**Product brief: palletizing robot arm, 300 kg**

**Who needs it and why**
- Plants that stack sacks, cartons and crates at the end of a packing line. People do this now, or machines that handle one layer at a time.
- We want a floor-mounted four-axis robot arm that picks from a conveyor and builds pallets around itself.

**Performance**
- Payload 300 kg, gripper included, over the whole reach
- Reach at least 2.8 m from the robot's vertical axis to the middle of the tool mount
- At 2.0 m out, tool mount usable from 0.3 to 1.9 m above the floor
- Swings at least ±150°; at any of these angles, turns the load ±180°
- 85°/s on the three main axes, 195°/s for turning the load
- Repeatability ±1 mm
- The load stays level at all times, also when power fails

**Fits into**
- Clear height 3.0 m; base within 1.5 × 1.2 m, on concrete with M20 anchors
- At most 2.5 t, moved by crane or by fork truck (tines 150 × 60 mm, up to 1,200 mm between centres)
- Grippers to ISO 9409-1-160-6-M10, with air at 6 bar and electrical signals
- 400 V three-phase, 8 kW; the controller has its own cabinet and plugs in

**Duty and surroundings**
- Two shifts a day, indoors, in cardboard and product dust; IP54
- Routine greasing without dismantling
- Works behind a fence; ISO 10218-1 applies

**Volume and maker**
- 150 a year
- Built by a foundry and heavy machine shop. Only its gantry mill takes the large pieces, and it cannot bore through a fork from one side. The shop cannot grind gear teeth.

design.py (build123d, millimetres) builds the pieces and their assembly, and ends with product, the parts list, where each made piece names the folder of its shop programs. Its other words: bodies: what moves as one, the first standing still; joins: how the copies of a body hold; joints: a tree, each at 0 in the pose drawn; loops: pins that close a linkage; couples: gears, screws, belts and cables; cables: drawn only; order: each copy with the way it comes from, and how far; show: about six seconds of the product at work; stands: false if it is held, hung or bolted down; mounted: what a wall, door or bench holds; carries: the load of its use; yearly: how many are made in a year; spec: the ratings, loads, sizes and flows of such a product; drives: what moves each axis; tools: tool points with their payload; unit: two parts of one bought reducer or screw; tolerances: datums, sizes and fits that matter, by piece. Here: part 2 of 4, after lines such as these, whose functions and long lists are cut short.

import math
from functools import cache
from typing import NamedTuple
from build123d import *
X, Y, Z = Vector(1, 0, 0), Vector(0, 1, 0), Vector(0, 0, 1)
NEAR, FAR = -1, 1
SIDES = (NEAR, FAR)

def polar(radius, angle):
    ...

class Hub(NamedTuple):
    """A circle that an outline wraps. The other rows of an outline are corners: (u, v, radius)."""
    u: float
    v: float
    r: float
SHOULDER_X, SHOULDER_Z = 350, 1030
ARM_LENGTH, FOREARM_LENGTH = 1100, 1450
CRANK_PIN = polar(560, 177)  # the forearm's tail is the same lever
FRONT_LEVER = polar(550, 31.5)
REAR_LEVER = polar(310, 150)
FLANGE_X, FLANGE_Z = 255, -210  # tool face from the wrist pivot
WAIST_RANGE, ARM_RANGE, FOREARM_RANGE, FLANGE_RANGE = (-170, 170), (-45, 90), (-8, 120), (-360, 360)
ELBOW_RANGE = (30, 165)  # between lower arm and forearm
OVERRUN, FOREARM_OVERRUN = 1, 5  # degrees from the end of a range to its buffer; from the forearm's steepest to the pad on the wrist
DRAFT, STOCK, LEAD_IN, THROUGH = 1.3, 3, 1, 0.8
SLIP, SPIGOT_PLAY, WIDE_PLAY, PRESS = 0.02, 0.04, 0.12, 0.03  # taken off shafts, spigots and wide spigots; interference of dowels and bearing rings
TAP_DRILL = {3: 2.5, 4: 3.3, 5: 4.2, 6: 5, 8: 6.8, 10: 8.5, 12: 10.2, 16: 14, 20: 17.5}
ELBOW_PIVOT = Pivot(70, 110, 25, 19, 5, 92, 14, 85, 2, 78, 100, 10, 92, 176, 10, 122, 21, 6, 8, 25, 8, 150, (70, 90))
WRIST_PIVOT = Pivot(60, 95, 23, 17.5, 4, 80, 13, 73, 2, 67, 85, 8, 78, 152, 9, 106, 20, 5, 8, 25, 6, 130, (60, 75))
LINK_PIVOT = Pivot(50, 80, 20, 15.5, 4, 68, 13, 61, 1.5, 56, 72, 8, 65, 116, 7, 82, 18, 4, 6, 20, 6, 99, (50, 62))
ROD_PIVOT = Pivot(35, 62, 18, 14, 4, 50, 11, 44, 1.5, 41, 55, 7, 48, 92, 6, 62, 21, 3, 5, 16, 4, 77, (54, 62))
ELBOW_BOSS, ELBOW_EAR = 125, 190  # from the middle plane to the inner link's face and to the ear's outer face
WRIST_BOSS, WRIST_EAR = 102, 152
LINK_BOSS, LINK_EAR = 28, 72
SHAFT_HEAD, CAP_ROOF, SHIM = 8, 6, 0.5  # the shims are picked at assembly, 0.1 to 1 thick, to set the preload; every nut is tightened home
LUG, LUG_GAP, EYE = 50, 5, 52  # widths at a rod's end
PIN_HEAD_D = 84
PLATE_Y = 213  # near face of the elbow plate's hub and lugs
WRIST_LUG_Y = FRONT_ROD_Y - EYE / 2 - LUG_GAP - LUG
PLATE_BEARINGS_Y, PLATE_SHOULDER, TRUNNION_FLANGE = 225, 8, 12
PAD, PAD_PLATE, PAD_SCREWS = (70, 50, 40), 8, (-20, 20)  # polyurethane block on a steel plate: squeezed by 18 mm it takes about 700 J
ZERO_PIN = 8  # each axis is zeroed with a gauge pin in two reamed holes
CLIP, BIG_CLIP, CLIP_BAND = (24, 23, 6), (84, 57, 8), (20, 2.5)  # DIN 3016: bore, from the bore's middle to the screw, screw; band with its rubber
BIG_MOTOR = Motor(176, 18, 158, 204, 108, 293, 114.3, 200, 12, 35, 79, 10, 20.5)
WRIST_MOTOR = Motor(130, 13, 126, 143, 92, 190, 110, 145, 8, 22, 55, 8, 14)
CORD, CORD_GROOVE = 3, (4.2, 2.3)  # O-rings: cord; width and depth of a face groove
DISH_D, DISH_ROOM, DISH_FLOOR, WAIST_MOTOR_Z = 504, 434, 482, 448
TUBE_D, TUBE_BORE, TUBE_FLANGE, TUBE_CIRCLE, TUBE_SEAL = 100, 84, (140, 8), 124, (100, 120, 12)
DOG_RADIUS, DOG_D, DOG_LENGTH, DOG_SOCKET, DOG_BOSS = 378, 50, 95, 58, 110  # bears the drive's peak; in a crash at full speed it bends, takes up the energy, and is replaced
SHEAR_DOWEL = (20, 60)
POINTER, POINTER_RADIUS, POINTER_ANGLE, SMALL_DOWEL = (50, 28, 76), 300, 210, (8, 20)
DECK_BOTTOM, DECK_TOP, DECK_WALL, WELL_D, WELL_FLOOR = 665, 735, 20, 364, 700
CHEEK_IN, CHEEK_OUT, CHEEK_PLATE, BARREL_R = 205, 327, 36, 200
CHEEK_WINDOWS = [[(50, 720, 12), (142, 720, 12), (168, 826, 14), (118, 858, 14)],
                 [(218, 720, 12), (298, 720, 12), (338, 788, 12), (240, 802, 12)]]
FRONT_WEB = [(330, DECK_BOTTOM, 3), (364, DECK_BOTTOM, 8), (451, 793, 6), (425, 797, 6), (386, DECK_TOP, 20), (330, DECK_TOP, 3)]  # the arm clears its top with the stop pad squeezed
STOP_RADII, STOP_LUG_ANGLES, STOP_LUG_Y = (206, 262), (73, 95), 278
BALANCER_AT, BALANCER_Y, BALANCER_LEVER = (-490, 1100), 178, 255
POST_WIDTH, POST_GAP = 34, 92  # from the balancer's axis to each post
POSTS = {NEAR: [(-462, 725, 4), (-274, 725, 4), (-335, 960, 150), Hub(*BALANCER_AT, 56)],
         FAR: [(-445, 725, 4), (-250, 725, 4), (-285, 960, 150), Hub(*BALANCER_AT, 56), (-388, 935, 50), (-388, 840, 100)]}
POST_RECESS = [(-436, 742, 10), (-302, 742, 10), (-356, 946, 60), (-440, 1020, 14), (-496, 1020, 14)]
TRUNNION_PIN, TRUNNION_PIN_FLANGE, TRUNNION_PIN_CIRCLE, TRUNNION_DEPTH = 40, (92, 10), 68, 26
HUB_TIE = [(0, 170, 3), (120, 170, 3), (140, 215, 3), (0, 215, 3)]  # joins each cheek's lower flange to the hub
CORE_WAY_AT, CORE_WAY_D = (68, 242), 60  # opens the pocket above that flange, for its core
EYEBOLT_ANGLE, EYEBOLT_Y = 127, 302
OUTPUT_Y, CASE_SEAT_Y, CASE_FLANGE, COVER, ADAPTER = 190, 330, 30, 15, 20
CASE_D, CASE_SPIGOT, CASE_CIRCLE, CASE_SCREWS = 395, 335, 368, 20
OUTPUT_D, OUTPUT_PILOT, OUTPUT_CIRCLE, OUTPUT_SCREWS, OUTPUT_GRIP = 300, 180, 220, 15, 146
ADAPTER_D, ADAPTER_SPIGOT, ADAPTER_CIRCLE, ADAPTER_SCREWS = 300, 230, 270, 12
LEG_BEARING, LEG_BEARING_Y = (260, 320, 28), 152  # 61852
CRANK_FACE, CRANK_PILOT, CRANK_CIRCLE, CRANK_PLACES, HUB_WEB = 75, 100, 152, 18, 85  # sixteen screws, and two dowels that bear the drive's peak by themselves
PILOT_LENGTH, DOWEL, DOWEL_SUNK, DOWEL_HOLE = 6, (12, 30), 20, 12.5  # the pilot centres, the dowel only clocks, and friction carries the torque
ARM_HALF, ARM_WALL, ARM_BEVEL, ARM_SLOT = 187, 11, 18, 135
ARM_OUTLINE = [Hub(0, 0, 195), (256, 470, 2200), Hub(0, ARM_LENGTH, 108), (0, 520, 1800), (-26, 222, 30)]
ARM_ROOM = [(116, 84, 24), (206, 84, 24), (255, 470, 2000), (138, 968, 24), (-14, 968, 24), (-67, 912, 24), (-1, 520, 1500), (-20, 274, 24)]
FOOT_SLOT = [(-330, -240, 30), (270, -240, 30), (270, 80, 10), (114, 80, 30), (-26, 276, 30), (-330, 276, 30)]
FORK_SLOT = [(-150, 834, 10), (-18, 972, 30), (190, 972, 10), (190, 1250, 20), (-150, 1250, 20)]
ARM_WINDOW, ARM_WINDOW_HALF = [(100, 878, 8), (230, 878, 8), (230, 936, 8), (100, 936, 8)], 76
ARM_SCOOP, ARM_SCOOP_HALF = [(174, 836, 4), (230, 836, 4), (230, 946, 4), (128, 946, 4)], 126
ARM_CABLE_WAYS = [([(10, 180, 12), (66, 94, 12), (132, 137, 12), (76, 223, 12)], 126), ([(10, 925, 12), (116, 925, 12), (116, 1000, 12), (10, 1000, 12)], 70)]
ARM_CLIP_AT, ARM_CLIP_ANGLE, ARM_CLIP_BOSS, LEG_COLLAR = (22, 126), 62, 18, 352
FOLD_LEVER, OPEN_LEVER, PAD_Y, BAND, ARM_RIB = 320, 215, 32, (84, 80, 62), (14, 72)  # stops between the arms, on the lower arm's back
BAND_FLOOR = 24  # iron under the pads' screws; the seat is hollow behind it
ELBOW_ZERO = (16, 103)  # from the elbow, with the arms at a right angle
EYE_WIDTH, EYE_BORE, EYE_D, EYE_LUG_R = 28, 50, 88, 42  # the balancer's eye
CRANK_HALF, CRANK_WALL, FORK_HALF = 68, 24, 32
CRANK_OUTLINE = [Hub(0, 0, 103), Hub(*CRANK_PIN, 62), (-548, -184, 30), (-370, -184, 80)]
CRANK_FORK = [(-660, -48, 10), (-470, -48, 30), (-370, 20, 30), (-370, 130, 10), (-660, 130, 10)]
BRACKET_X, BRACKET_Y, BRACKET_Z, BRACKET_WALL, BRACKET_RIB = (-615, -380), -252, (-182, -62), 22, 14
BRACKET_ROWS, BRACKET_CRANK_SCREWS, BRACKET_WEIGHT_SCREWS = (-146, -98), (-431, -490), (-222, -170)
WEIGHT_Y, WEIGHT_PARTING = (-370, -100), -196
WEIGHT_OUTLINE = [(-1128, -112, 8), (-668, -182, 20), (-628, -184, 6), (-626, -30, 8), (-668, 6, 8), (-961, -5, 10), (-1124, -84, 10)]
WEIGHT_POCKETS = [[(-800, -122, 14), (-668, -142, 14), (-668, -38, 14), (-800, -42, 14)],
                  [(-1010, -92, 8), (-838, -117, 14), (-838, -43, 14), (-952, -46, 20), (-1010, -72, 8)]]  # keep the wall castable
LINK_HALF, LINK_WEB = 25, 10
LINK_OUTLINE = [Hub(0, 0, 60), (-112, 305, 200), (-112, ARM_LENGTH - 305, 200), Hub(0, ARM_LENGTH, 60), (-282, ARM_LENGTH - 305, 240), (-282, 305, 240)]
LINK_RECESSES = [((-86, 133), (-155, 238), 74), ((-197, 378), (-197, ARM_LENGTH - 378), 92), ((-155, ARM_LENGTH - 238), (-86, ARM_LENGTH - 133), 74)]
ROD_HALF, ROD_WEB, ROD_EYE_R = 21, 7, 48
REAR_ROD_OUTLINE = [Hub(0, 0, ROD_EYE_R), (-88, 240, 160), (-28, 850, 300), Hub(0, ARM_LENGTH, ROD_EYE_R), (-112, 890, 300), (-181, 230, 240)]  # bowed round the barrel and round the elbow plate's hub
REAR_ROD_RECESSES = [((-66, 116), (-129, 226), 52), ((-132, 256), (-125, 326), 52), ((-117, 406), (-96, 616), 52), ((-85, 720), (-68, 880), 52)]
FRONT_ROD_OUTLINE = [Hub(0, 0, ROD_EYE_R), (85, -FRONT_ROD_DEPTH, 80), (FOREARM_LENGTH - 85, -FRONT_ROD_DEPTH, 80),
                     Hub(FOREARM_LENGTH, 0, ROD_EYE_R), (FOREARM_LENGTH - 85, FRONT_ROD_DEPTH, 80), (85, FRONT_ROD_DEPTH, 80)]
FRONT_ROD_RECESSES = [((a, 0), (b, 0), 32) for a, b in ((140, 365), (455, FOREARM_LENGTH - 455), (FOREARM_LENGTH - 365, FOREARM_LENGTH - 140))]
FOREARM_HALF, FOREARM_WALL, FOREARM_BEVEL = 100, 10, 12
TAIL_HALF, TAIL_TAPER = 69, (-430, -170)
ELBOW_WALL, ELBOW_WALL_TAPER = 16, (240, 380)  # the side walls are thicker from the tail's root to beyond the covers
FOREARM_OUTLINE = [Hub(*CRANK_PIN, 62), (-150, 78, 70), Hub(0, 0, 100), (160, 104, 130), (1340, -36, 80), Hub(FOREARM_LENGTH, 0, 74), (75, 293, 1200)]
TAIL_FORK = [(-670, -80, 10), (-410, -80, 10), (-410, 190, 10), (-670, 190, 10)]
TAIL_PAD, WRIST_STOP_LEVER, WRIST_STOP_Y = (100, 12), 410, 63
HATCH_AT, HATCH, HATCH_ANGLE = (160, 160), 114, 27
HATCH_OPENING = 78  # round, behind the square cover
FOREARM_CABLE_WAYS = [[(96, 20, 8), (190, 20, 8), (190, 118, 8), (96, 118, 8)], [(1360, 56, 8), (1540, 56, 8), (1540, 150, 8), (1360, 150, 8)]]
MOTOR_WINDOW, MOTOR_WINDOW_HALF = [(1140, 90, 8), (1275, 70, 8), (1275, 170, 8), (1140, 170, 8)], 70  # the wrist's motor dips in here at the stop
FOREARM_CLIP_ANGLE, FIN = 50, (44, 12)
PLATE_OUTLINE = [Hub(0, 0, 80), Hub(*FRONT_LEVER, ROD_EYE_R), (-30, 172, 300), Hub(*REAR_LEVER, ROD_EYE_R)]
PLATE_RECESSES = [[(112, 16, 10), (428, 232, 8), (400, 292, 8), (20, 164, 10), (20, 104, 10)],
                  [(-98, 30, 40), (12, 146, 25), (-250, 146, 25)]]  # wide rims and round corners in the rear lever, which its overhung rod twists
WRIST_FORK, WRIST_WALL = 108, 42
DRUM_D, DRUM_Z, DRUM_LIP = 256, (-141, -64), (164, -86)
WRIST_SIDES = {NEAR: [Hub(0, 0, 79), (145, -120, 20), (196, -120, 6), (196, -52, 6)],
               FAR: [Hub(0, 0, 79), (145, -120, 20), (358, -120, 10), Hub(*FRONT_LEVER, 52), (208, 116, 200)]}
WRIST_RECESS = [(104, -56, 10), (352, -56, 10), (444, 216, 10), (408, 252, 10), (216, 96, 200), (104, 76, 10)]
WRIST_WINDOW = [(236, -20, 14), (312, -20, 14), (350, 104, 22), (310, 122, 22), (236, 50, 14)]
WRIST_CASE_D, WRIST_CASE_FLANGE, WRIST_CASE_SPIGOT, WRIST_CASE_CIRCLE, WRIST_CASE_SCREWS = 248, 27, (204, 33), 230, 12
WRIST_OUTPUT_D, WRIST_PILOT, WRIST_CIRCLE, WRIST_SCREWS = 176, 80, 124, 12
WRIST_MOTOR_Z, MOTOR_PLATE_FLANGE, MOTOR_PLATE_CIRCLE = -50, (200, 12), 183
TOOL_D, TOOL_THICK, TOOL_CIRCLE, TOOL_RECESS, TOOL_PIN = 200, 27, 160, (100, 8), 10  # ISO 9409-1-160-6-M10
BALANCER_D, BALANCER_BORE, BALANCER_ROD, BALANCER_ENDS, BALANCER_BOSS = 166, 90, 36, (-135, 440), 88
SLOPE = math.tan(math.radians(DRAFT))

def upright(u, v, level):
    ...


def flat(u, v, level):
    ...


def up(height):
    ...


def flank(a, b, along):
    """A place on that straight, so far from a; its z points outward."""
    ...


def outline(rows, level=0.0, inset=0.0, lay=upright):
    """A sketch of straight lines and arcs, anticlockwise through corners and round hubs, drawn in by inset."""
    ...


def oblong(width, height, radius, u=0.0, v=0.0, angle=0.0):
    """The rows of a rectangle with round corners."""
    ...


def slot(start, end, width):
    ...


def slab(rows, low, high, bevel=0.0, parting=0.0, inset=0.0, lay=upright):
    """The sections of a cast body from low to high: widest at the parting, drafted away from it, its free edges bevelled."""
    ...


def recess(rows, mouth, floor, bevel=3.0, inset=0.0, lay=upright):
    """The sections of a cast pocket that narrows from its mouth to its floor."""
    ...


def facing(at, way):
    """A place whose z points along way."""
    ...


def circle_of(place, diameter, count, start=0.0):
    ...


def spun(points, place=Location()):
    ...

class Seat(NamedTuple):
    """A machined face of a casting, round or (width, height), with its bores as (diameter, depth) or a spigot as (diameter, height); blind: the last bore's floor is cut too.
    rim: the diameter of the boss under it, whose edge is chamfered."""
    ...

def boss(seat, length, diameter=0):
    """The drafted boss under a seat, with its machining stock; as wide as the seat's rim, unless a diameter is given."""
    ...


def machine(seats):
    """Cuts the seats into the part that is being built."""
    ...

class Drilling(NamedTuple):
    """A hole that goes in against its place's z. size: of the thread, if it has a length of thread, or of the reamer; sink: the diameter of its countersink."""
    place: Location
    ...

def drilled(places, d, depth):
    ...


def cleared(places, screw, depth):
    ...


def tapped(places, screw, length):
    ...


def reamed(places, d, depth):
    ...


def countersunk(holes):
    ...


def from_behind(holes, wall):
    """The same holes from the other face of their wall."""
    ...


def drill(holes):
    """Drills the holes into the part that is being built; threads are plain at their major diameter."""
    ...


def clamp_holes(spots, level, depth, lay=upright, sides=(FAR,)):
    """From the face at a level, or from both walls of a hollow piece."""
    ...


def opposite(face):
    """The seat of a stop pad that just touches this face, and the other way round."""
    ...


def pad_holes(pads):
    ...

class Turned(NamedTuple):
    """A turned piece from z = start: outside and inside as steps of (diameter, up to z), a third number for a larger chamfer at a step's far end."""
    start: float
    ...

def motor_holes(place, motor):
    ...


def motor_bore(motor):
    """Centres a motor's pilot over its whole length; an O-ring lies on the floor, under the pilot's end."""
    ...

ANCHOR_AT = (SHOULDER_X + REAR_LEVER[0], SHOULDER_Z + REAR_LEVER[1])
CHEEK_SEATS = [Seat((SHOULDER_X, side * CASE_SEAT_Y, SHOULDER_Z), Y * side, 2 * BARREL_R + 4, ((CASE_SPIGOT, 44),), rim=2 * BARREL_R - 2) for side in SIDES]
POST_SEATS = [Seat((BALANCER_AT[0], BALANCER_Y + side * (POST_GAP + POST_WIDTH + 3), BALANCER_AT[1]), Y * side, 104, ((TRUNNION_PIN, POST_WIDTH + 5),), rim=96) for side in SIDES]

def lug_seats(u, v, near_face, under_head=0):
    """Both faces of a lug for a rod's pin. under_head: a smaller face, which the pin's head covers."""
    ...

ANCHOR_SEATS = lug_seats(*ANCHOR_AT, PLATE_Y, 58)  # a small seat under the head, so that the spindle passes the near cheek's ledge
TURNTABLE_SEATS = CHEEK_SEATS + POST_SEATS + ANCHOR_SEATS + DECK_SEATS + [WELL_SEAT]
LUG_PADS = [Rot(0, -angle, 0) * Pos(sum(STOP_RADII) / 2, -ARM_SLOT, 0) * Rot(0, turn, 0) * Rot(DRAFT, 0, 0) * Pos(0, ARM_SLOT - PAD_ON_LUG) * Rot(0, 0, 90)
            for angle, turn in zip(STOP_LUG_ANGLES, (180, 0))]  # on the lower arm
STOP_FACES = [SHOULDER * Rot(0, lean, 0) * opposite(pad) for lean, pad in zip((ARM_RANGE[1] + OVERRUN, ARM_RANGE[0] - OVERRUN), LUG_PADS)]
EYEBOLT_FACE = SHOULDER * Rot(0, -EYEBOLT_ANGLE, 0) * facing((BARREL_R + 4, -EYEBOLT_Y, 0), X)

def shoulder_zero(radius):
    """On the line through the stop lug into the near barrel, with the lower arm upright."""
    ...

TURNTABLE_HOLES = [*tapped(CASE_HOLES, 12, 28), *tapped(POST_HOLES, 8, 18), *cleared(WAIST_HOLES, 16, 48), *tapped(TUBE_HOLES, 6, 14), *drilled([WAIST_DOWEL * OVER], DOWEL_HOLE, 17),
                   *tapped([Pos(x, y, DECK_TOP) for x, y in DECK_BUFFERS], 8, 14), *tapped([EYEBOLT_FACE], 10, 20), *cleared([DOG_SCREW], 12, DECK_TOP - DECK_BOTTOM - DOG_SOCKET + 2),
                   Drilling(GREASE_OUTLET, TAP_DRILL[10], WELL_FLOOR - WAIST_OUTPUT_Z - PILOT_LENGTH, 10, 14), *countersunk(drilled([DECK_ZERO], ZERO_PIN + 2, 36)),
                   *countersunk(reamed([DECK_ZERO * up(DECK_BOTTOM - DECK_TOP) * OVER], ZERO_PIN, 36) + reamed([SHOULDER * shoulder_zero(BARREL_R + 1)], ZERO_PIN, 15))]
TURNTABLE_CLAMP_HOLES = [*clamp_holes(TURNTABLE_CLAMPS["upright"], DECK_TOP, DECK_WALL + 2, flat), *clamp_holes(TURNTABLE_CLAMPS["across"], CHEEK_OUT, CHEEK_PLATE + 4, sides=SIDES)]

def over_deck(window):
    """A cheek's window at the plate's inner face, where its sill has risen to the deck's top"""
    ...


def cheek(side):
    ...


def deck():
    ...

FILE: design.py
@cache
def turntable_body():
    with BuildPart() as body:
        add([deck(), cheek(NEAR), cheek(FAR)])
        extrude(outline(FRONT_WEB, -CHEEK_OUT + CHEEK_PLATE - 4), 2 * (CHEEK_OUT - CHEEK_PLATE + 4), Y)
        for side in SIDES:
            for window in CHEEK_WINDOWS:
                loft([outline(window, side * (CHEEK_OUT + 1)), outline(over_deck(window), side * (CHEEK_OUT - CHEEK_PLATE - 1), 2)], ruled=True, mode=Mode.SUBTRACT)
            extrude(outline([(u, side * v, r) for u, v, r in HUB_TIE][::side], DECK_BOTTOM + 2, 0, flat), DECK_WALL, Z)
            with Locations((CORE_WAY_AT[0], side * CORE_WAY_AT[1], DECK_BOTTOM)):
                Cylinder(CORE_WAY_D / 2, 3 * DECK_WALL, mode=Mode.SUBTRACT)
            middle = BALANCER_Y + side * (POST_GAP + POST_WIDTH / 2)
            loft(slab(POSTS[side], middle - POST_WIDTH / 2, middle + POST_WIDTH / 2, 3, middle), ruled=True)
            add(boss(POST_SEATS[side > 0], 8))
        post_face = BALANCER_Y - POST_GAP - POST_WIDTH
        loft(recess(POST_RECESS, post_face, post_face + 20), ruled=True, mode=Mode.SUBTRACT)
        for face, inward in zip(STOP_FACES, (1, -1)):  # ledges for the pads on the lower arm's lug
            loft([face * outline(oblong(PAD[0] + 14, 78 - back, 5, -9, inward * (15 + back / 2)), z, 0, flat) for z, back in ((0, 0), (-20, 0), (-70, 36))], ruled=True)
        loft(slab([Hub(*ANCHOR_AT, ROD_EYE_R), (176, 1062, 4), (290, 1204, 4)], PLATE_Y + 3, PLATE_Y + LUG - 3, 3, PLATE_Y + LUG / 2), ruled=True)
        add([*(boss(seat, 8, seat.face - 6) for seat in ANCHOR_SEATS), spun([(0, 0), (28, 0), (34, -12), (0, -12)], EYEBOLT_FACE)])
        for x, y, sunk in ((SHOULDER_X, -EYEBOLT_Y, 4), (SHOULDER_X, PLATE_Y + LUG / 2, 4), (ANCHOR_AT[0], PLATE_Y + LUG / 2, 26)):  # it lies on three pads while its underside is cut
            loft(slab(oblong(36, 36, 4, x, y), SHOULDER_Z + BARREL_R - sunk, SHOULDER_Z + BARREL_R + 12, 1, lay=flat), ruled=True)
        for seat in CHEEK_SEATS:  # relieved behind the reducer's seat
            add(spun([(0, -42), (CASE_SPIGOT + 8, -42), (CASE_SPIGOT + 12, CHEEK_IN - CASE_SEAT_Y - 1), (0, CHEEK_IN - CASE_SEAT_Y - 1)], seat.place), mode=Mode.SUBTRACT)
    return body.part


def make_turntable():
    with BuildPart() as turntable:
        add(turntable_body())
        machine(TURNTABLE_SEATS)
        drill(TURNTABLE_HOLES + TURNTABLE_CLAMP_HOLES)
    return turntable.part


# ======== Lower arm
def pivot_bores(pivot, bearings, through):
    """The seat for the cups, the seal's seat behind the cage's room, and the lip on which the seal stops."""
    shoulder = pivot.cap_spigot + bearings * pivot.width
    return (pivot.outside, shoulder), (pivot.seal_d, shoulder + pivot.cage + pivot.seal_width), (pivot.lip_d, through)


def ear_seats(u, v, pivot, ear, inner):
    """The bearing seats in both ears of a fork. The gantry bores each from its own side, and takes the second's zero from the first"""
    return [Seat((u, side * ear, v), Y * side, pivot.cap_d + 8, pivot_bores(pivot, 1, ear - inner + 1), rim=pivot.cap_d + 2) for side in SIDES]


def cap_holes(seats, pivot):
    return tapped([at for seat in seats for at in circle_of(seat.place, pivot.circle, pivot.screws)], pivot.screw, pivot.screw_length - pivot.cap_flange + 3)


def output_holes(place):
    """Three groups of screws between the three crankshafts of a shoulder reducer."""
    return [place * Pos(*polar(OUTPUT_CIRCLE / 2, 120 * group + 18 * (k - 2))) for group in range(3) for k in range(OUTPUT_SCREWS // 3)]


OUTPUT_DOWEL = Pos(-OUTPUT_CIRCLE / 2, 0)
ELBOW_SEATS = ear_seats(0, ARM_LENGTH, ELBOW_PIVOT, ELBOW_EAR, ARM_SLOT)
LEG_SEATS = [Seat((0, -OUTPUT_Y, 0), -Y, OUTPUT_D + 10, ((OUTPUT_PILOT, OUTPUT_Y - ARM_SLOT + 1),), rim=OUTPUT_D + 2),
             Seat((0, OUTPUT_Y, 0), Y, 352, ((LEG_BEARING[1] + SLIP, OUTPUT_Y - LEG_BEARING_Y + 1), (LEG_BEARING[1] - 18, OUTPUT_Y - ARM_SLOT + 1)), rim=344)]
EYE_SEAT = Seat((-BALANCER_LEVER, BALANCER_Y - EYE_WIDTH / 2 - 1, 0), Y, 2 * EYE_LUG_R - 2, ((ROD_PIVOT.bore, 30),), rim=2 * EYE_LUG_R - 12)
ARM_SEATS = [*ELBOW_SEATS, *LEG_SEATS, EYE_SEAT]
TAIL_PAD_FACE = flank(*FOREARM_OUTLINE[:2], OPEN_LEVER) * up(TAIL_PAD[1])
FOLD_BAND = Rot(0, 90 - ELBOW_RANGE[0] + OVERRUN, 0) * opposite(flank(*CRANK_OUTLINE[:2], FOLD_LEVER))  # meets the crank's top
OPEN_BAND = up(ARM_LENGTH) * Rot(0, 90 - ELBOW_RANGE[1] - OVERRUN, 0) * opposite(TAIL_PAD_FACE)  # meets the forearm's tail
BANDS = [(FOLD_BAND, 52), (OPEN_BAND, 14)]  # with how far each sinks toward the side walls
ARM_PADS = LUG_PADS + [band * Rot(-side * DRAFT, 0, 0) * Pos(0, side * PAD_Y) for band, sunk in BANDS for side in SIDES]
ARM_CLIP = Pos(ARM_CLIP_AT[0], ARM_CLIP_BOSS - ARM_SLOT, ARM_CLIP_AT[1]) * Rot(0, -ARM_CLIP_ANGLE, 0) * facing((0, 0, 0), Y) * Rot(0, 0, 180)
ARM_LIFTING = [up(ARM_LENGTH) * Rot(0, 35, 0) * Pos(0, side * (ARM_SLOT + 18), ARM_OUTLINE[2].r - 3) for side in SIDES]  # for eyebolts, over the centre of gravity
ARM_CLAMPS = [(110, 330), (125, 590), (95, 725), (50, 850)]
ARM_HOLES = [*cap_holes(ELBOW_SEATS, ELBOW_PIVOT), *tapped(output_holes(LEG_SEATS[0].place), 16, 38), *reamed([LEG_SEATS[0].place * OUTPUT_DOWEL], DOWEL[0] - PRESS, DOWEL_SUNK + 2),
             *pad_holes(ARM_PADS), *tapped([ARM_CLIP], CLIP[2], 12), *tapped(ARM_LIFTING, 10, 20), *reamed([shoulder_zero(STOP_RADII[1] - 1)], ZERO_PIN, STOP_RADII[1] - STOP_RADII[0]),
             *countersunk(reamed([facing((ELBOW_ZERO[0], 1 - ARM_HALF, ARM_LENGTH + ELBOW_ZERO[1]), -Y)], ZERO_PIN, ARM_HALF - ARM_SLOT + 1))]
ARM_CLAMP_HOLES = clamp_holes(ARM_CLAMPS, ARM_HALF, ARM_WALL + 2, sides=SIDES)
STOP_LUG = [(*polar(STOP_RADII[0], STOP_LUG_ANGLES[0]), 3), (*polar(STOP_RADII[1], STOP_LUG_ANGLES[0]), 3), (*polar(STOP_RADII[1] + 5, sum(STOP_LUG_ANGLES) / 2), 200),
            (*polar(STOP_RADII[1], STOP_LUG_ANGLES[1]), 3), (*polar(STOP_RADII[0], STOP_LUG_ANGLES[1]), 3), (*polar(STOP_RADII[0] + 4, sum(STOP_LUG_ANGLES) / 2), 160)]


def band(place, sunk, wall=0):
    """The sections of a raised seat for two stop pads, which runs out toward the side walls; with a wall, of the hollow behind it."""
    length, depth, half = BAND
    end = ARM_HALF - ARM_BEVEL - 4
    levels = [(-end, sunk), (-half, 0), (0, 0), (half, 0), (end, sunk)]
    return [place * outline(oblong(length - 2 * wall, depth, 4, 0, -depth / 2 - drop), y, abs(y) * SLOPE) for y, drop in levels]


@cache
def lower_arm_body():
    with BuildPart() as body:
        loft(slab(ARM_OUTLINE, -ARM_HALF, ARM_HALF, ARM_BEVEL), ruled=True)
        add([boss(seat, 20) for seat in ELBOW_SEATS])
        add([boss(seat, 8) for seat in LEG_SEATS])
        loft(slab(STOP_LUG, -STOP_LUG_Y, -ARM_SLOT, 3, -ARM_SLOT), ruled=True)
        loft(slab([Hub(-BALANCER_LEVER, 0, EYE_LUG_R), (-165, -80, 4), (-165, 80, 4)], ARM_SLOT, EYE_SEAT.at[1] - 3, 2), ruled=True)
        add(boss(EYE_SEAT, 8))
        u, v = ELBOW_ZERO
        loft(slab([Hub(u, ARM_LENGTH + v, 17), (u - 30, ARM_LENGTH + 72, 4), (u + 22, ARM_LENGTH + 66, 4)], 1 - ARM_HALF, -ARM_SLOT, 2, -ARM_SLOT), ruled=True)
        for place, sunk in BANDS:
            loft(band(place, sunk), ruled=True)
    return body.part


@cache
def lower_arm_core():
    with BuildPart() as core:
        loft(slab(ARM_ROOM, ARM_WALL - ARM_HALF, ARM_HALF - ARM_WALL, ARM_BEVEL - 5, inset=ARM_WALL), ruled=True)
        add(spun([(0, ARM_SLOT), (LEG_COLLAR, ARM_SLOT), (LEG_COLLAR + 4, ARM_HALF), (0, ARM_HALF)], facing((0, 0, 0), Y)), mode=Mode.SUBTRACT)  # iron all round the leg bearing
        extrude(outline(STOP_LUG, -ARM_SLOT, -10), ARM_HALF - ARM_SLOT, -Y, mode=Mode.SUBTRACT)  # and under the stop lug
        loft(band(FOLD_BAND * up(-BAND_FLOOR), BANDS[0][1], ARM_RIB[0]), ruled=True)
        for place, sunk in BANDS:  # a rib behind each pair of pads
            extrude(outline(oblong(2 * ARM_RIB[1], ARM_RIB[0], 5, place.position.X, place.position.Z)), ARM_HALF, both=True, mode=Mode.SUBTRACT)
        extrude(outline(ARM_SCOOP, 0, -ARM_WALL), ARM_SCOOP_HALF + ARM_WALL, both=True, mode=Mode.SUBTRACT)
        for rows, half in ((FOOT_SLOT, ARM_SLOT), (FORK_SLOT, ARM_SLOT), (ARM_SCOOP, ARM_SCOOP_HALF), (ARM_WINDOW, ARM_WINDOW_HALF), *ARM_CABLE_WAYS):
            loft(slab(rows, -half, half, 6), ruled=True)
        add(spun([(0, 0), (22, 0), (28, -ARM_CLIP_BOSS - 1), (0, -ARM_CLIP_BOSS - 1)], ARM_CLIP), mode=Mode.SUBTRACT)
    return core.part


def make_lower_arm():
    with BuildPart() as arm:
        add(lower_arm_body())
        add(lower_arm_core(), mode=Mode.SUBTRACT)
        machine(ARM_SEATS)
        drill(ARM_HOLES + ARM_CLAMP_HOLES)
    return arm.part


# ======== Crank, bracket and counterweight
CRANK_EARS = ear_seats(*CRANK_PIN, LINK_PIVOT, LINK_EAR, FORK_HALF)
CRANK_HUB_SEAT = Seat((0, CRANK_FACE, 0), Y, 204, ((CRANK_PILOT, 22),), rim=196)
BRACKET_MIDDLE = sum(BRACKET_Z) / 2
CRANK_PAD = Seat((sum(BRACKET_CRANK_SCREWS) / 2, -CRANK_FACE, BRACKET_MIDDLE), -Y, (150, 112))
CRANK_SEATS = [*CRANK_EARS, CRANK_HUB_SEAT, CRANK_PAD]
BRACKET_CRANK_HOLES = [facing((x, -CRANK_FACE, z), -Y) for x in BRACKET_CRANK_SCREWS for z in BRACKET_ROWS]
BRACKET_WEIGHT_HOLES = [facing((BRACKET_X[0], y, z), X) for y in BRACKET_WEIGHT_SCREWS for z in BRACKET_ROWS]


def hub_holes(place):
    """The screws' places, then the two dowels'."""
    spots = circle_of(place, CRANK_CIRCLE, CRANK_PLACES)
    return [spot for k, spot in enumerate(spots) if k % (CRANK_PLACES // 2)], spots[::CRANK_PLACES // 2]


CRANK_HUB_HOLES, CRANK_DOWELS = hub_holes(CRANK_HUB_SEAT.place)
CRANK_LIFTING = flank(*CRANK_OUTLINE[:2], 220)  # for an eyebolt
CRANK_CLAMPS = [(-160, -20), (-340, -90)]
CRANK_HOLES = [*cap_holes(CRANK_EARS, LINK_PIVOT), *tapped(CRANK_HUB_HOLES, 16, 30), *tapped(BRACKET_CRANK_HOLES, 16, 38),
               *reamed(CRANK_DOWELS, SHEAR_DOWEL[0] - PRESS, SHEAR_DOWEL[1] / 2 + 2), *tapped([CRANK_LIFTING], 10, 19)]
CRANK_CLAMP_HOLES = clamp_holes(CRANK_CLAMPS, CRANK_HALF, CRANK_WALL + 2, sides=SIDES)


@cache
def crank_body():
    with BuildPart() as body:
        loft(slab(CRANK_OUTLINE, -CRANK_HALF, CRANK_HALF, 6), ruled=True)
        add([*(boss(seat, 12) for seat in CRANK_EARS), boss(CRANK_HUB_SEAT, 10)])
        loft(slab(oblong(130, 100, 12, CRANK_PAD.at[0], CRANK_PAD.at[2]), -CRANK_FACE - STOCK, -CRANK_HALF + 4, 1), ruled=True)
    return body.part


@cache
def crank_core():
    with BuildPart() as core:
        loft(slab(CRANK_OUTLINE, CRANK_WALL - CRANK_HALF, CRANK_HALF - CRANK_WALL, 6, inset=16), ruled=True)
        for centre, radius in (((0, 0), 101), (CRANK_PIN, 76)):  # the hub, and the ears round their bearings
            with Locations(facing(upright(*centre, 0), Y)):
                Cylinder(radius, 2 * CRANK_HALF, mode=Mode.SUBTRACT)
        loft(slab(CRANK_FORK, -FORK_HALF, FORK_HALF, 4), ruled=True)
        loft(slab(oblong(80, 110, 12, -170, -140), -30, 30, 4), ruled=True)  # core window
        add(spun([(0, -20), (CRANK_PILOT + 2, -20), (CRANK_PILOT + 2, -CRANK_FACE - CRANK_HALF), (CRANK_PILOT, -CRANK_FACE - CRANK_HALF - 30), (0, -CRANK_FACE - CRANK_HALF - 30)], CRANK_HUB_SEAT.place))
    return core.part


def make_crank():
    with BuildPart() as crank:
        add(crank_body())
        add(crank_core(), mode=Mode.SUBTRACT)
        machine(CRANK_SEATS)
        drill(CRANK_HOLES + CRANK_CLAMP_HOLES)
    return crank.part


BRACKET_SEATS = [Seat((sum(BRACKET_X) / 2, -CRANK_FACE, BRACKET_MIDDLE), Y, (270, 140)), Seat((BRACKET_X[0], (BRACKET_Y - CRANK_FACE) / 2, BRACKET_MIDDLE), -X, (210, 140))]
BRACKET_SPOT_FACES = [Drilling(at * Pos(0, 0, BRACKET_WALL + STOCK), 26, STOCK, point=0) for at in BRACKET_CRANK_HOLES + BRACKET_WEIGHT_HOLES]
BRACKET_HOLES = cleared([at * Pos(0, 0, BRACKET_WALL) for at in BRACKET_CRANK_HOLES + BRACKET_WEIGHT_HOLES], 16, BRACKET_WALL + 6)


@cache
def bracket_body():
    (rear, front), back = BRACKET_X, -CRANK_FACE + STOCK + 1
    rows = [(rear - STOCK - 1, BRACKET_Y, 4), (rear + BRACKET_WALL + 6, BRACKET_Y, 8), (rear + 110, -CRANK_FACE - 60, 160), (front, -CRANK_FACE - BRACKET_WALL - 4, 6), (front, back, 4), (rear - STOCK - 1, back, 4)]
    with BuildPart() as body:
        loft(slab(rows, *BRACKET_Z, 2, BRACKET_MIDDLE, lay=flat), ruled=True)
    return body.part


@cache
def bracket_core():
    rear, side = BRACKET_X[0] + BRACKET_WALL + 2, -CRANK_FACE - BRACKET_WALL - 2
    rows = [(rear, BRACKET_Y - 30, 4), (BRACKET_X[1] + 30, BRACKET_Y - 30, 100), (BRACKET_X[1] + 30, side, 4), (rear, side, 45)]
    with BuildPart() as core:
        loft(slab(rows, BRACKET_Z[0] + BRACKET_RIB, BRACKET_Z[1] - BRACKET_RIB, 3, BRACKET_MIDDLE, lay=flat), ruled=True)
    return core.part


def make_weight_bracket():
    with BuildPart() as bracket:
        add(bracket_body())
        add(bracket_core(), mode=Mode.SUBTRACT)
        machine(BRACKET_SEATS)
        drill(BRACKET_SPOT_FACES + BRACKET_HOLES)
    return bracket.part


WEIGHT_SEATS = [Seat((BRACKET_X[0], WEIGHT_PARTING, BRACKET_MIDDLE), X, (150, 140))]
WEIGHT_HOLES = tapped(BRACKET_WEIGHT_HOLES, 16, 32)


@cache
def counterweight_body():
    with BuildPart() as body:
        loft(slab(WEIGHT_OUTLINE, *WEIGHT_Y, 4, WEIGHT_PARTING), ruled=True)
        loft(slab(oblong(40, 112, 12, BRACKET_X[0] + STOCK + 1 - 20, BRACKET_MIDDLE), WEIGHT_PARTING - 62, WEIGHT_PARTING + 62, 5, WEIGHT_PARTING), ruled=True)  # its rounds and bevels reach under the cut face
    return body.part


@cache
def counterweight_core():
    with BuildPart() as core:
        for rows in WEIGHT_POCKETS:
            loft([outline(rows, y, edge) for y, edge in ((WEIGHT_Y[0] + 38, 6), (WEIGHT_Y[0] + 44, 0), (WEIGHT_Y[1], 0), (WEIGHT_Y[1] + 50, 2))], ruled=True)
    return core.part


def make_counterweight():
    with BuildPart() as weight:
        add(counterweight_body())
        add(counterweight_core(), mode=Mode.SUBTRACT)
        machine(WEIGHT_SEATS)
        drill(WEIGHT_HOLES)
    return weight.part


# ======== Drive link and levelling rods
def ribbed_bar(rows, half, web, recesses, seats):
    """A bar of H section with a boss under each seat."""
    with BuildPart() as body:
        loft(slab(rows, -half, half, 3), ruled=True)
        add([boss(seat, 10) for seat in seats])
        for side in SIDES:
            for start, end, width in recesses:
                loft(recess(slot(start, end, width), side * half, side * web), ruled=True, mode=Mode.SUBTRACT)
    return body.part


def eye_seats(u, v, cap_side):
    """A rod's eye: two bearings from the cap's side, a seal toward the lug."""
    bores, face, rim = pivot_bores(ROD_PIVOT, 2, EYE + THROUGH), ROD_PIVOT.cap_d + 8, ROD_PIVOT.cap_d + 1
    return [Seat((u, cap_side * EYE / 2, v), Y * cap_side, face, bores, rim=rim), Seat((u, -cap_side * EYE / 2, v), Y * -cap_side, face, rim=rim)]


LINK_SEATS = [Seat((0, side * LINK_BOSS, v), Y * side, 108, ((LINK_PIVOT.bore, 2 * LINK_BOSS + THROUGH),) * (side > 0), rim=100) for v in (0, ARM_LENGTH) for side in SIDES]
LINK_CLAMPS = [LINK_RECESSES[0][0], LINK_RECESSES[2][1]]
LINK_CLAMP_HOLES = clamp_holes(LINK_CLAMPS, LINK_WEB, 2 * LINK_WEB + 4)
REAR_ROD_SEATS = eye_seats(0, 0, FAR) + eye_seats(0, ARM_LENGTH, FAR)
FRONT_ROD_SEATS = eye_seats(0, 0, NEAR) + eye_seats(FOREARM_LENGTH, 0, FAR)
REAR_ROD_CLAMP_HOLES = clamp_holes([REAR_ROD_RECESSES[0][0], REAR_ROD_RECESSES[1][0], REAR_ROD_RECESSES[3][1]], ROD_WEB, 2 * ROD_WEB + 2)
FRONT_ROD_CLAMP_HOLES = clamp_holes([FRONT_ROD_RECESSES[0][0], (FOREARM_LENGTH / 2, 0), FRONT_ROD_RECESSES[2][1]], ROD_WEB, 2 * ROD_WEB + 2)
REAR_ROD_HOLES, FRONT_ROD_HOLES = cap_holes(REAR_ROD_SEATS[::2], ROD_PIVOT), cap_holes(FRONT_ROD_SEATS[::2], ROD_PIVOT)


@cache
def drive_link_body():
    return ribbed_bar(LINK_OUTLINE, LINK_HALF, LINK_WEB, LINK_RECESSES, LINK_SEATS)


def make_drive_link():
    with BuildPart() as link:
        add(drive_link_body())
        machine(LINK_SEATS)
        drill(LINK_CLAMP_HOLES)
    return link.part


@cache
def rear_rod_body():
    return ribbed_bar(REAR_ROD_OUTLINE, ROD_HALF, ROD_WEB, REAR_ROD_RECESSES, REAR_ROD_SEATS)


def make_rear_rod():
    with BuildPart() as rod:
        add(rear_rod_body())
        machine(REAR_ROD_SEATS)
        drill(REAR_ROD_HOLES + REAR_ROD_CLAMP_HOLES)
    return rod.part


@cache
def front_rod_body():
    return ribbed_bar(FRONT_ROD_OUTLINE, ROD_HALF, ROD_WEB, FRONT_ROD_RECESSES, FRONT_ROD_SEATS)


def make_front_rod():
    with BuildPart() as rod:
        add(front_rod_body())
        machine(FRONT_ROD_SEATS)
        drill(FRONT_ROD_HOLES + FRONT_ROD_CLAMP_HOLES)
    return rod.part


# ======== Forearm and elbow plate
SHAFT_SEAT = 50  # a shaft has a seat at each end of its boss, bored from its own side like the ears, as no boring bar reaches through
TAIL_EARS = ear_seats(*CRANK_PIN, LINK_PIVOT, LINK_EAR, FORK_HALF)
FOREARM_BOSSES = [(0, ELBOW_PIVOT, ELBOW_BOSS, 140), (FOREARM_LENGTH, WRIST_PIVOT, WRIST_BOSS, 112)]
FOREARM_SEATS = TAIL_EARS + [Seat((x, side * half, 0), Y * side, d + 8, ((pivot.bore, SHAFT_SEAT + 2),), rim=d) for x, pivot, half, d in FOREARM_BOSSES for side in SIDES]
HATCHES = [Pos(HATCH_AT[0], 0, HATCH_AT[1]) * Rot(0, -HATCH_ANGLE, 0) * facing((0, side * FOREARM_HALF, 0), Y * side) for side in SIDES]
HATCH_SCREWS = [(i * (HATCH / 2 - 10), j * (HATCH / 2 - 10)) for i in SIDES for j in SIDES]
HATCH_HOLES = [at * Pos(u, v) for at in HATCHES for u, v in HATCH_SCREWS]
FOREARM_CLAMPS = [(-130, 150), (560, 140), (1230, 45)]
FOREARM_ZERO = facing((ELBOW_ZERO[0], 2 - ELBOW_BOSS, ELBOW_ZERO[1]), -Y)
FOREARM_CLIP = Pos(HATCH_AT[0], CLIP[0] / 2 + CLIP_BAND[1], HATCH_AT[1]) * Rot(0, -FOREARM_CLIP_ANGLE, 0) * facing((0, 0, 0), -Y)  # on a fin behind the near cover
WRIST_STOP_FACE = flank(*FOREARM_OUTLINE[5:], WRIST_STOP_LEVER)
FOREARM_HOLES = [*cap_holes(TAIL_EARS, LINK_PIVOT), *tapped(HATCH_HOLES, 6, ELBOW_WALL + 3), *countersunk(reamed([FOREARM_ZERO], ZERO_PIN, 18)), *tapped([FOREARM_CLIP], CLIP[2], FIN[1] + 2)]
FOREARM_CLAMP_HOLES = clamp_holes(FOREARM_CLAMPS, FOREARM_HALF, ELBOW_WALL + 2, sides=SIDES)


def forearm_plan(tail_half, half):
    """Seen from above: the tail narrows to its fork."""
    slope = (FOREARM_HALF - TAIL_HALF) / (TAIL_TAPER[1] - TAIL_TAPER[0])
    wide = TAIL_TAPER[1] + 20 / slope
    points = [(-700, tail_half), (TAIL_TAPER[0], tail_half), (wide, half + 20), (FOREARM_LENGTH + 100, half + 20)]
    return Face(Wire.make_polygon([(x, -y, -150) for x, y in points] + [(x, y, -150) for x, y in points[::-1]]))


@cache
def forearm_body():
    with BuildPart() as body:
        loft(slab(FOREARM_OUTLINE, -FOREARM_HALF, FOREARM_HALF, FOREARM_BEVEL), ruled=True)
        extrude(forearm_plan(TAIL_HALF, FOREARM_HALF), 500, Z, mode=Mode.INTERSECT)
        add([boss(seat, 8) for seat in TAIL_EARS])
        add([boss(seat, 30) for seat in FOREARM_SEATS[2:]])
        loft([TAIL_PAD_FACE * section for section in slab(oblong(TAIL_PAD[0], TAIL_PAD[1] + 6, 3, 0, -TAIL_PAD[1] / 2 - 3), -BAND[2], BAND[2], 2)], ruled=True)
        add(spun([(0, 0), (24, 0), (28, FOREARM_HALF - ELBOW_BOSS), (0, FOREARM_HALF - ELBOW_BOSS)], FOREARM_ZERO))
    return body.part

@cache
def forearm_core():
    with BuildPart() as core:
        loft(slab(FOREARM_OUTLINE, FOREARM_WALL - FOREARM_HALF, FOREARM_HALF - FOREARM_WALL, FOREARM_BEVEL - 4, inset=FOREARM_WALL), ruled=True)
        extrude(forearm_plan(TAIL_HALF - FOREARM_WALL, FOREARM_HALF - FOREARM_WALL), 500, Z, mode=Mode.INTERSECT)
        walls = [(TAIL_TAPER[0], 0), (TAIL_TAPER[0], ELBOW_WALL), (ELBOW_WALL_TAPER[0], ELBOW_WALL), (ELBOW_WALL_TAPER[1], FOREARM_WALL), (ELBOW_WALL_TAPER[1], 0)]
        for side in SIDES:
            extrude(Face(Wire.make_polygon([(x, side * (FOREARM_HALF - wall), -150) for x, wall in walls])), 500, Z, mode=Mode.SUBTRACT)
        with Locations(facing(upright(*CRANK_PIN, 0), Y)):
            Cylinder(FOREARM_OUTLINE[0].r, 2 * FOREARM_HALF, mode=Mode.SUBTRACT)
        for x, pivot, half, d in FOREARM_BOSSES:  # a tube round each shaft, relieved between its seats, and thick enough to feed the lower boss in the mould
            with Locations(facing((x, 0, 0), Y)):
                Cylinder(d / 2 - 4, 2 * half, mode=Mode.SUBTRACT)
                Cylinder(pivot.bore / 2 + 3, 2 * (half - SHAFT_SEAT))
        extrude(WRIST_STOP_FACE * outline(oblong(PAD[0] + 20, 48, 8)), FOREARM_HALF, both=True, mode=Mode.SUBTRACT)  # a thick roof under the wrist's stop pad
        for rows, half in ((TAIL_FORK, FORK_HALF), (MOTOR_WINDOW, MOTOR_WINDOW_HALF), *((way, 45) for way in FOREARM_CABLE_WAYS)):
            loft(slab(rows, -half, half, 4), ruled=True)
        with BuildSketch(Plane.XZ), Locations(HATCH_AT):
            Circle(HATCH_OPENING / 2)
        extrude(amount=FOREARM_HALF + 30, both=True, taper=DRAFT)
        extrude(outline(slot(HATCH_AT, (HATCH_AT[0], HATCH_AT[1] + 110), FIN[0]), FOREARM_CLIP.position.Y), FIN[1], Y, mode=Mode.SUBTRACT)
    return core.part


def make_forearm():
    with BuildPart() as forearm:
        add(forearm_body())
        add(forearm_core(), mode=Mode.SUBTRACT)
        machine(FOREARM_SEATS)
        drill(FOREARM_HOLES + FOREARM_CLAMP_HOLES)
    return forearm.part


PLATE_MIDDLE = PLATE_Y + LUG / 2
PLATE_SHOULDER_Y = PLATE_BEARINGS_Y + WRIST_PIVOT.width  # both cups stop on a shoulder in the middle of the hub
PLATE_HUB_Y = PLATE_SHOULDER_Y + PLATE_SHOULDER + WRIST_PIVOT.width + WRIST_PIVOT.cap_spigot
PLATE_HUB_SEAT = Seat((0, PLATE_HUB_Y, 0), Y, WRIST_PIVOT.cap_d + 8, ((WRIST_PIVOT.outside, WRIST_PIVOT.cap_spigot + WRIST_PIVOT.width), (WRIST_PIVOT.seal_d, PLATE_HUB_Y - PLATE_SHOULDER_Y + 1)),
                      rim=WRIST_PIVOT.cap_d + 2)
PLATE_SEAL_SEAT = Seat((0, PLATE_Y, 0), -Y, 136, ((ELBOW_PIVOT.seal_d, ELBOW_PIVOT.seal_width + 1), (WRIST_PIVOT.outside, PLATE_SHOULDER_Y - PLATE_Y)), blind=True, rim=128)
PLATE_LUG_SEATS = [*lug_seats(*FRONT_LEVER, PLATE_Y), *lug_seats(*REAR_LEVER, PLATE_Y)]
PLATE_SEATS = [PLATE_HUB_SEAT, PLATE_SEAL_SEAT, *PLATE_LUG_SEATS]
PLATE_CLAMPS = [(-150, 115), (60, 120), (370, 240)]
PLATE_CLAMP_HOLES = clamp_holes(PLATE_CLAMPS, PLATE_MIDDLE + ROD_WEB, 2 * ROD_WEB + 4)
PLATE_HOLES = [*cap_holes([PLATE_HUB_SEAT], WRIST_PIVOT), *from_behind(PLATE_CLAMP_HOLES, 2 * ROD_WEB)]


@cache
def elbow_plate_body():
    with BuildPart() as body:
        loft(slab(PLATE_OUTLINE, PLATE_Y + 3, PLATE_Y + LUG - 3, 3, PLATE_MIDDLE), ruled=True)
        add([boss(PLATE_HUB_SEAT, 32), boss(PLATE_SEAL_SEAT, 8), *(boss(seat, 8) for seat in PLATE_LUG_SEATS)])
        for side in SIDES:
            for rows in PLATE_RECESSES:
                loft(recess(rows, PLATE_MIDDLE + side * (LUG / 2 - 3), PLATE_MIDDLE + side * ROD_WEB), ruled=True, mode=Mode.SUBTRACT)
    return body.part


def make_elbow_plate():
    with BuildPart() as plate:
        add(elbow_plate_body())
        machine(PLATE_SEATS)
        drill(PLATE_HOLES + PLATE_CLAMP_HOLES)
    return plate.part


# ======== Wrist housing
WRIST_EARS = ear_seats(0, 0, WRIST_PIVOT, WRIST_EAR, WRIST_FORK)
WRIST_LUG_SEATS = lug_seats(*FRONT_LEVER, WRIST_LUG_Y)
DRUM_SEAT = Seat((FLANGE_X, 0, DRUM_Z[0]), -Z, DRUM_D + 8, ((WRIST_CASE_SPIGOT[0], DRUM_LIP[1] - DRUM_Z[0]), (DRUM_LIP[0] + 2 * CORD_GROOVE[0], DRUM_LIP[1] - DRUM_Z[0] + CORD_GROOVE[1]),
                                                          (DRUM_LIP[0], DRUM_Z[1] - DRUM_Z[0] + 1)), rim=DRUM_D)
WRIST_PAD = Rot(0, FOREARM_RANGE[1] + FOREARM_OVERRUN, 0) * Pos(-FOREARM_LENGTH, WRIST_STOP_Y, 0) * opposite(WRIST_STOP_FACE)
DRUM_ZERO = facing((FLANGE_X + DRUM_D / 2, 0, DRUM_Z[0] + 12), X)  # a forked gauge joins it to the hole in the flange's rim
WRIST_SEATS = [*WRIST_EARS, *WRIST_LUG_SEATS, DRUM_SEAT]
WRIST_CASE_HOLES = circle_of(DRUM_SEAT.place, WRIST_CASE_CIRCLE, WRIST_CASE_SCREWS, 15)
MOTOR_PLATE_HOLES = circle_of(facing((FLANGE_X, 0, DRUM_LIP[1]), -Z), MOTOR_PLATE_CIRCLE, 6)
DRUM_NIPPLES = [Pos(FLANGE_X, 0, -103) * Rot(0, 0, angle) * facing((DRUM_D / 2, 0, 0), X) for angle in (-65, 0)]
TOOL_PORTS = [facing((x, WRIST_FORK + 22, z), -Y) for x, z in ((150, -20), (150, 22))]  # air and signals for the gripper
WRIST_CLAMPS = [(204, 60), (382, 135)]
WRIST_HOLES = [*cap_holes(WRIST_EARS, WRIST_PIVOT), *tapped(WRIST_CASE_HOLES, 10, 22), *tapped(MOTOR_PLATE_HOLES, 6, 12), *tapped(TOOL_PORTS, 16, 24),
               *(Drilling(at, TAP_DRILL[6], 30, 6, 10) for at in DRUM_NIPPLES), *pad_holes([WRIST_PAD]), *countersunk(reamed([DRUM_ZERO], ZERO_PIN, 12))]
WRIST_CLAMP_HOLES = clamp_holes(WRIST_CLAMPS, WRIST_FORK + WRIST_WALL, 26)


@cache
def wrist_body():
    with BuildPart() as body:
        for side in SIDES:
            loft(slab(WRIST_SIDES[side], *sorted((side * WRIST_FORK, side * (WRIST_FORK + WRIST_WALL))), 3), ruled=True)
        loft(recess(WRIST_RECESS, WRIST_FORK, WRIST_FORK + 22), ruled=True, mode=Mode.SUBTRACT)
        loft(recess(WRIST_WINDOW, WRIST_FORK + WRIST_WALL, WRIST_FORK + 10, 1), ruled=True, mode=Mode.SUBTRACT)
        add([*(boss(seat, 8) for seat in WRIST_EARS), *(boss(seat, 10) for seat in WRIST_LUG_SEATS)])
        high = DRUM_Z[1] - DRUM_Z[0]
        add(spun([(0, STOCK), (DRUM_D, STOCK), (DRUM_D, 4 - high), (DRUM_D - 8, -high), (0, -high)], DRUM_SEAT.place))
        extrude(outline([(98, -WRIST_FORK - 6, 3), (190, -WRIST_FORK - 6, 3), (352, WRIST_FORK + 6, 3), (98, WRIST_FORK + 6, 3)], -116, 0, flat), 32, Z)  # bridge between the ears
        loft([outline(oblong(22, WRIST_FORK + 6 - y, 4, x, (WRIST_FORK + 6 + y) / 2), z, 0, flat) for x, y, z in ((352, 30, -100), (472, WRIST_FORK - 6, 226))], ruled=True)  # rib up to the lug
        reach = WRIST_FORK + 26 - WRIST_STOP_Y  # block for the stop pad
        loft([WRIST_PAD * outline(oblong(PAD[0] + 4, depth, 4, 0, -depth / 2), y) for y, depth in ((PAD[1] / 2 + 2, 24), (-reach, 48))], ruled=True)
    return body.part


def make_wrist_housing():
    with BuildPart() as housing:
        add(wrist_body())
        machine(WRIST_SEATS)
        drill(WRIST_HOLES + WRIST_CLAMP_HOLES)
    return housing.part


# ======== Turned pieces
def turned(shape, holes=()):
    with BuildPart() as part:
        revolve(shape.section(), Axis.Z)
        if holes:
            drill(holes)
    return part.part


def cap_shape(pivot):
    return Turned(SHIM - pivot.cap_spigot, [(pivot.outside - WIDE_PLAY, 0), (pivot.cap_d, pivot.cap_flange), (pivot.cap_dome, pivot.cap_height, 3)],
                  [(pivot.nut_d + 4, pivot.cap_height - CAP_ROOF), (0, pivot.cap_height)], 0.8)


def flange_holes(pivot, flange):
    return cleared(circle_of(Pos(0, 0, flange), pivot.circle, pivot.screws), pivot.screw, flange + 2)


def cap_drillings(pivot):
    return flange_holes(pivot, pivot.cap_flange) + tapped([Pos(0, 0, pivot.cap_height)], 6, CAP_ROOF + 2)


@cache
def make_cap(pivot):
    return turned(cap_shape(pivot), cap_drillings(pivot))


def seat_and_thread(pivot, nut):
    """The steps of a shaft up to its end, for a locknut that bears at this level."""
    return [(pivot.bore - SLIP, nut - 4), (pivot.bore, nut + pivot.nut_width + 2, 1.5)]


def shaft_shape(pivot, ear):
    """The head bears on one bearing's cone and the locknut on the other's."""
    grip = ear - pivot.cap_spigot
    return Turned(-grip - SHAFT_HEAD, [(pivot.nut_face, -grip), *seat_and_thread(pivot, grip)])


def nut_thread(pivot, shape):
    return thread(True, pivot.bore, pivot.pitch, (0, 0, shape.end), (0, 0, shape.end - pivot.nut_width - 6))


def spanner_holes(level, way, circle):
    """For the pin spanner that holds a head while its nut is tightened."""
    return drilled(circle_of(facing((0, 0, level), way), circle, 2), 5, 5)


def shaft_holes(pivot, shape):
    return spanner_holes(shape.start, -Z, pivot.bore - 10)


@cache
def make_shaft(pivot, ear):
    shape = shaft_shape(pivot, ear)
    return turned(shape, shaft_holes(pivot, shape))


def spacer_length(pivot, inner, ear):
    return ear - pivot.cap_spigot - pivot.width - inner - SHIM


def spacer_shape(pivot, length):
    return Turned(0, [(pivot.sleeve_d, length)], [(pivot.bore + 0.1, length)], 0.3)


@cache
def make_spacer(pivot, length):
    return turned(spacer_shape(pivot, length))


ELBOW_SPACER, WRIST_SPACER, LINK_SPACER = (spacer_length(*row) for row in ((ELBOW_PIVOT, ELBOW_BOSS, ELBOW_EAR), (WRIST_PIVOT, WRIST_BOSS, WRIST_EAR), (LINK_PIVOT, LINK_BOSS, LINK_EAR)))
ROD_SPACER = LUG_GAP + EYE - ROD_PIVOT.cap_spigot - 2 * ROD_PIVOT.width
ROD_NUT = ROD_SPACER + 2 * ROD_PIVOT.width + ROD_PIVOT.cage  # a collar keeps it off the cage
PLATE_SPACER = PLATE_SHOULDER - SHIM
ROD_PIN = Turned(-LUG - SHAFT_HEAD, [(PIN_HEAD_D, -LUG), *seat_and_thread(ROD_PIVOT, ROD_NUT)])


@cache
def make_rod_pin():
    return turned(ROD_PIN, shaft_holes(ROD_PIVOT, ROD_PIN))


PLATE_NUT = PLATE_HUB_Y - WRIST_PIVOT.cap_spigot - ELBOW_EAR
TRUNNION = Turned(SHIM - ELBOW_PIVOT.cap_spigot, [(ELBOW_PIVOT.outside - WIDE_PLAY, 0), (ELBOW_PIVOT.cap_d, TRUNNION_FLANGE), (ELBOW_PIVOT.cap_dome, 21), (ELBOW_PIVOT.sleeve_d, PLATE_BEARINGS_Y - ELBOW_EAR),
                                            *seat_and_thread(WRIST_PIVOT, PLATE_NUT)], [(ELBOW_PIVOT.nut_d + 4, 4), (16, PLATE_NUT + WRIST_PIVOT.nut_width + 2)])
TRUNNION_HOLES = flange_holes(ELBOW_PIVOT, TRUNNION_FLANGE)


def make_plate_trunnion():
    """Closes the elbow's far bearing, leads grease to it from the plate's cap, and carries the elbow plate."""
    return turned(TRUNNION, TRUNNION_HOLES)


HUB_LENGTH = OUTPUT_Y - CRANK_FACE
CRANK_HUB = Turned(-PILOT_LENGTH, [(CRANK_PILOT - WIDE_PLAY, 0), (200, 55), (LEG_BEARING[0] + PRESS, LEG_BEARING_Y + LEG_BEARING[2] - CRANK_FACE), (280, HUB_LENGTH)], [(70, HUB_WEB), (OUTPUT_PILOT, HUB_LENGTH)])
HUB_SCREWS, HUB_DOWELS = hub_holes(up(HUB_WEB))
HUB_HOLES = [*cleared(HUB_SCREWS, 16, HUB_WEB + 2), *reamed(HUB_DOWELS, SHEAR_DOWEL[0], HUB_WEB + 2), *tapped(output_holes(up(HUB_LENGTH)), 16, 38),
             *reamed([up(HUB_LENGTH) * OUTPUT_DOWEL], DOWEL[0] - PRESS, DOWEL_SUNK + 2)]


def make_crank_hub():
    return turned(CRANK_HUB, HUB_HOLES)


def motor_seat(motor, through, face):
    """The steps inside a motor's adapter: shaft hole and pilot bore."""
    pilot, depth = motor_bore(motor)
    return [(through, face - depth), (pilot, face)]


COVER_PILOT = OUTPUT_D + 6
REDUCER_COVER = Turned(-5, [(COVER_PILOT - SLIP, 0), (CASE_D, COVER, 2)], [(ADAPTER_SPIGOT, COVER - CORD_GROOVE[1]), (ADAPTER_SPIGOT + 2 * CORD_GROOVE[0], COVER)], 0.5)
COVER_SCREWS = circle_of(Pos(0, 0, COVER), CASE_CIRCLE, CASE_SCREWS, 9)
COVER_HOLES = [*cleared(COVER_SCREWS, 12, COVER + 2), *tapped(circle_of(Pos(0, 0, COVER), ADAPTER_CIRCLE, ADAPTER_SCREWS, 15), 8, 12)]  # blind, so that no grease passes the O-ring
MOTOR_ADAPTER = Turned(-14, [(ADAPTER_SPIGOT - SLIP, 0), (ADAPTER_D, ADAPTER, 3)], motor_seat(BIG_MOTOR, 70, ADAPTER), 0.5)
ADAPTER_BOLTS = circle_of(Pos(0, 0, ADAPTER), ADAPTER_CIRCLE, ADAPTER_SCREWS, 15)
ADAPTER_NIPPLES = circle_of(Pos(0, 0, ADAPTER), 204, 2)
ADAPTER_HOLES = [*cleared(ADAPTER_BOLTS, 8, ADAPTER + 2), *tapped(motor_holes(Pos(0, 0, ADAPTER), BIG_MOTOR), 12, 20), *(Drilling(at, TAP_DRILL[6], ADAPTER - MOTOR_ADAPTER.start + 2, 6, 10) for at in ADAPTER_NIPPLES)]


@cache
def make_reducer_cover():
    return turned(REDUCER_COVER, COVER_HOLES)


@cache
def make_motor_adapter():
    return turned(MOTOR_ADAPTER, ADAPTER_HOLES)


MOTOR_PLATE_TOP = WRIST_MOTOR_Z - DRUM_LIP[1]
MOTOR_PLATE = Turned(-MOTOR_PLATE_FLANGE[1], [(MOTOR_PLATE_FLANGE[0], 0), (DRUM_LIP[0] - SLIP, MOTOR_PLATE_TOP, 1)], motor_seat(WRIST_MOTOR, 50, MOTOR_PLATE_TOP), 0.5)
MOTOR_PLATE_SCREWS = circle_of(facing((0, 0, MOTOR_PLATE.start), -Z), MOTOR_PLATE_CIRCLE, 6)
MOTOR_PLATE_DRILLINGS = [*cleared(MOTOR_PLATE_SCREWS, 6, MOTOR_PLATE_FLANGE[1] + 2), *tapped(motor_holes(Pos(0, 0, MOTOR_PLATE_TOP), WRIST_MOTOR), 8, 20)]


def make_wrist_motor_plate():
    return turned(MOTOR_PLATE, MOTOR_PLATE_DRILLINGS)


TOOL_FLANGE = Turned(0, [(TOOL_D, TOOL_THICK)], [TOOL_RECESS, (WRIST_PILOT, TOOL_THICK)])
TOOL_FACE, TOOL_SUNK = facing((0, 0, 0), -Z), 11
TOOL_SCREWS = circle_of(TOOL_FACE, WRIST_CIRCLE, WRIST_SCREWS, 15)
TOOL_FACE_HOLES = [*cleared(TOOL_SCREWS, 10, TOOL_THICK + 1), *countersunk(Drilling(at, 17.5, TOOL_SUNK, point=0) for at in TOOL_SCREWS),
                   *countersunk(tapped(circle_of(TOOL_FACE, TOOL_CIRCLE, 6, 30), 10, 17) + reamed([TOOL_FACE * Pos(TOOL_CIRCLE / 2, 0)], TOOL_PIN, 12))]
TOOL_BACK_HOLES = drilled([Pos(-WRIST_CIRCLE / 2, 0, TOOL_THICK)], SMALL_DOWEL[0] + 0.2, 11)
TOOL_ZERO_HOLE = countersunk(reamed([facing((TOOL_D / 2, 0, TOOL_THICK - 9), X)], ZERO_PIN, 10))


def make_tool_flange():
    return turned(TOOL_FLANGE, TOOL_FACE_HOLES + TOOL_BACK_HOLES + TOOL_ZERO_HOLE)


CABLE_TUBE = Turned(WAIST_MOTOR_Z - 6 - WELL_FLOOR, [(TUBE_D - SPIGOT_PLAY, 0), TUBE_FLANGE], [(TUBE_BORE, TUBE_FLANGE[1])], 1.5)
CABLE_TUBE_HOLES = cleared(circle_of(Pos(0, 0, TUBE_FLANGE[1]), TUBE_CIRCLE, 4, 45), 6, TUBE_FLANGE[1] + 2)


def make_cable_tube():
    return turned(CABLE_TUBE, CABLE_TUBE_HOLES)


DOG = Turned(-DOG_SOCKET, [(DOG_D - SLIP, DOG_LENGTH)])
DOG_HOLES = tapped([facing((0, 0, DOG.start), -Z)], 12, 27)


def make_waist_dog():
    return turned(DOG, DOG_HOLES)


BALANCER_PIN = Turned(BALANCER_BOSS - TRUNNION_DEPTH + 0.3 - POST_GAP - POST_WIDTH - 3, [(TRUNNION_PIN - 0.04, 0), TRUNNION_PIN_FLANGE])
BALANCER_PIN_SCREWS = circle_of(Pos(0, 0, TRUNNION_PIN_FLANGE[1]), TRUNNION_PIN_CIRCLE, 4, 45)
BALANCER_PIN_HOLES = cleared(BALANCER_PIN_SCREWS, 8, TRUNNION_PIN_FLANGE[1] + 2)


@cache
def make_balancer_pin():
    return turned(BALANCER_PIN, BALANCER_PIN_HOLES)


EYE_GRIP = EYE_SEAT.at[1] - ARM_SLOT
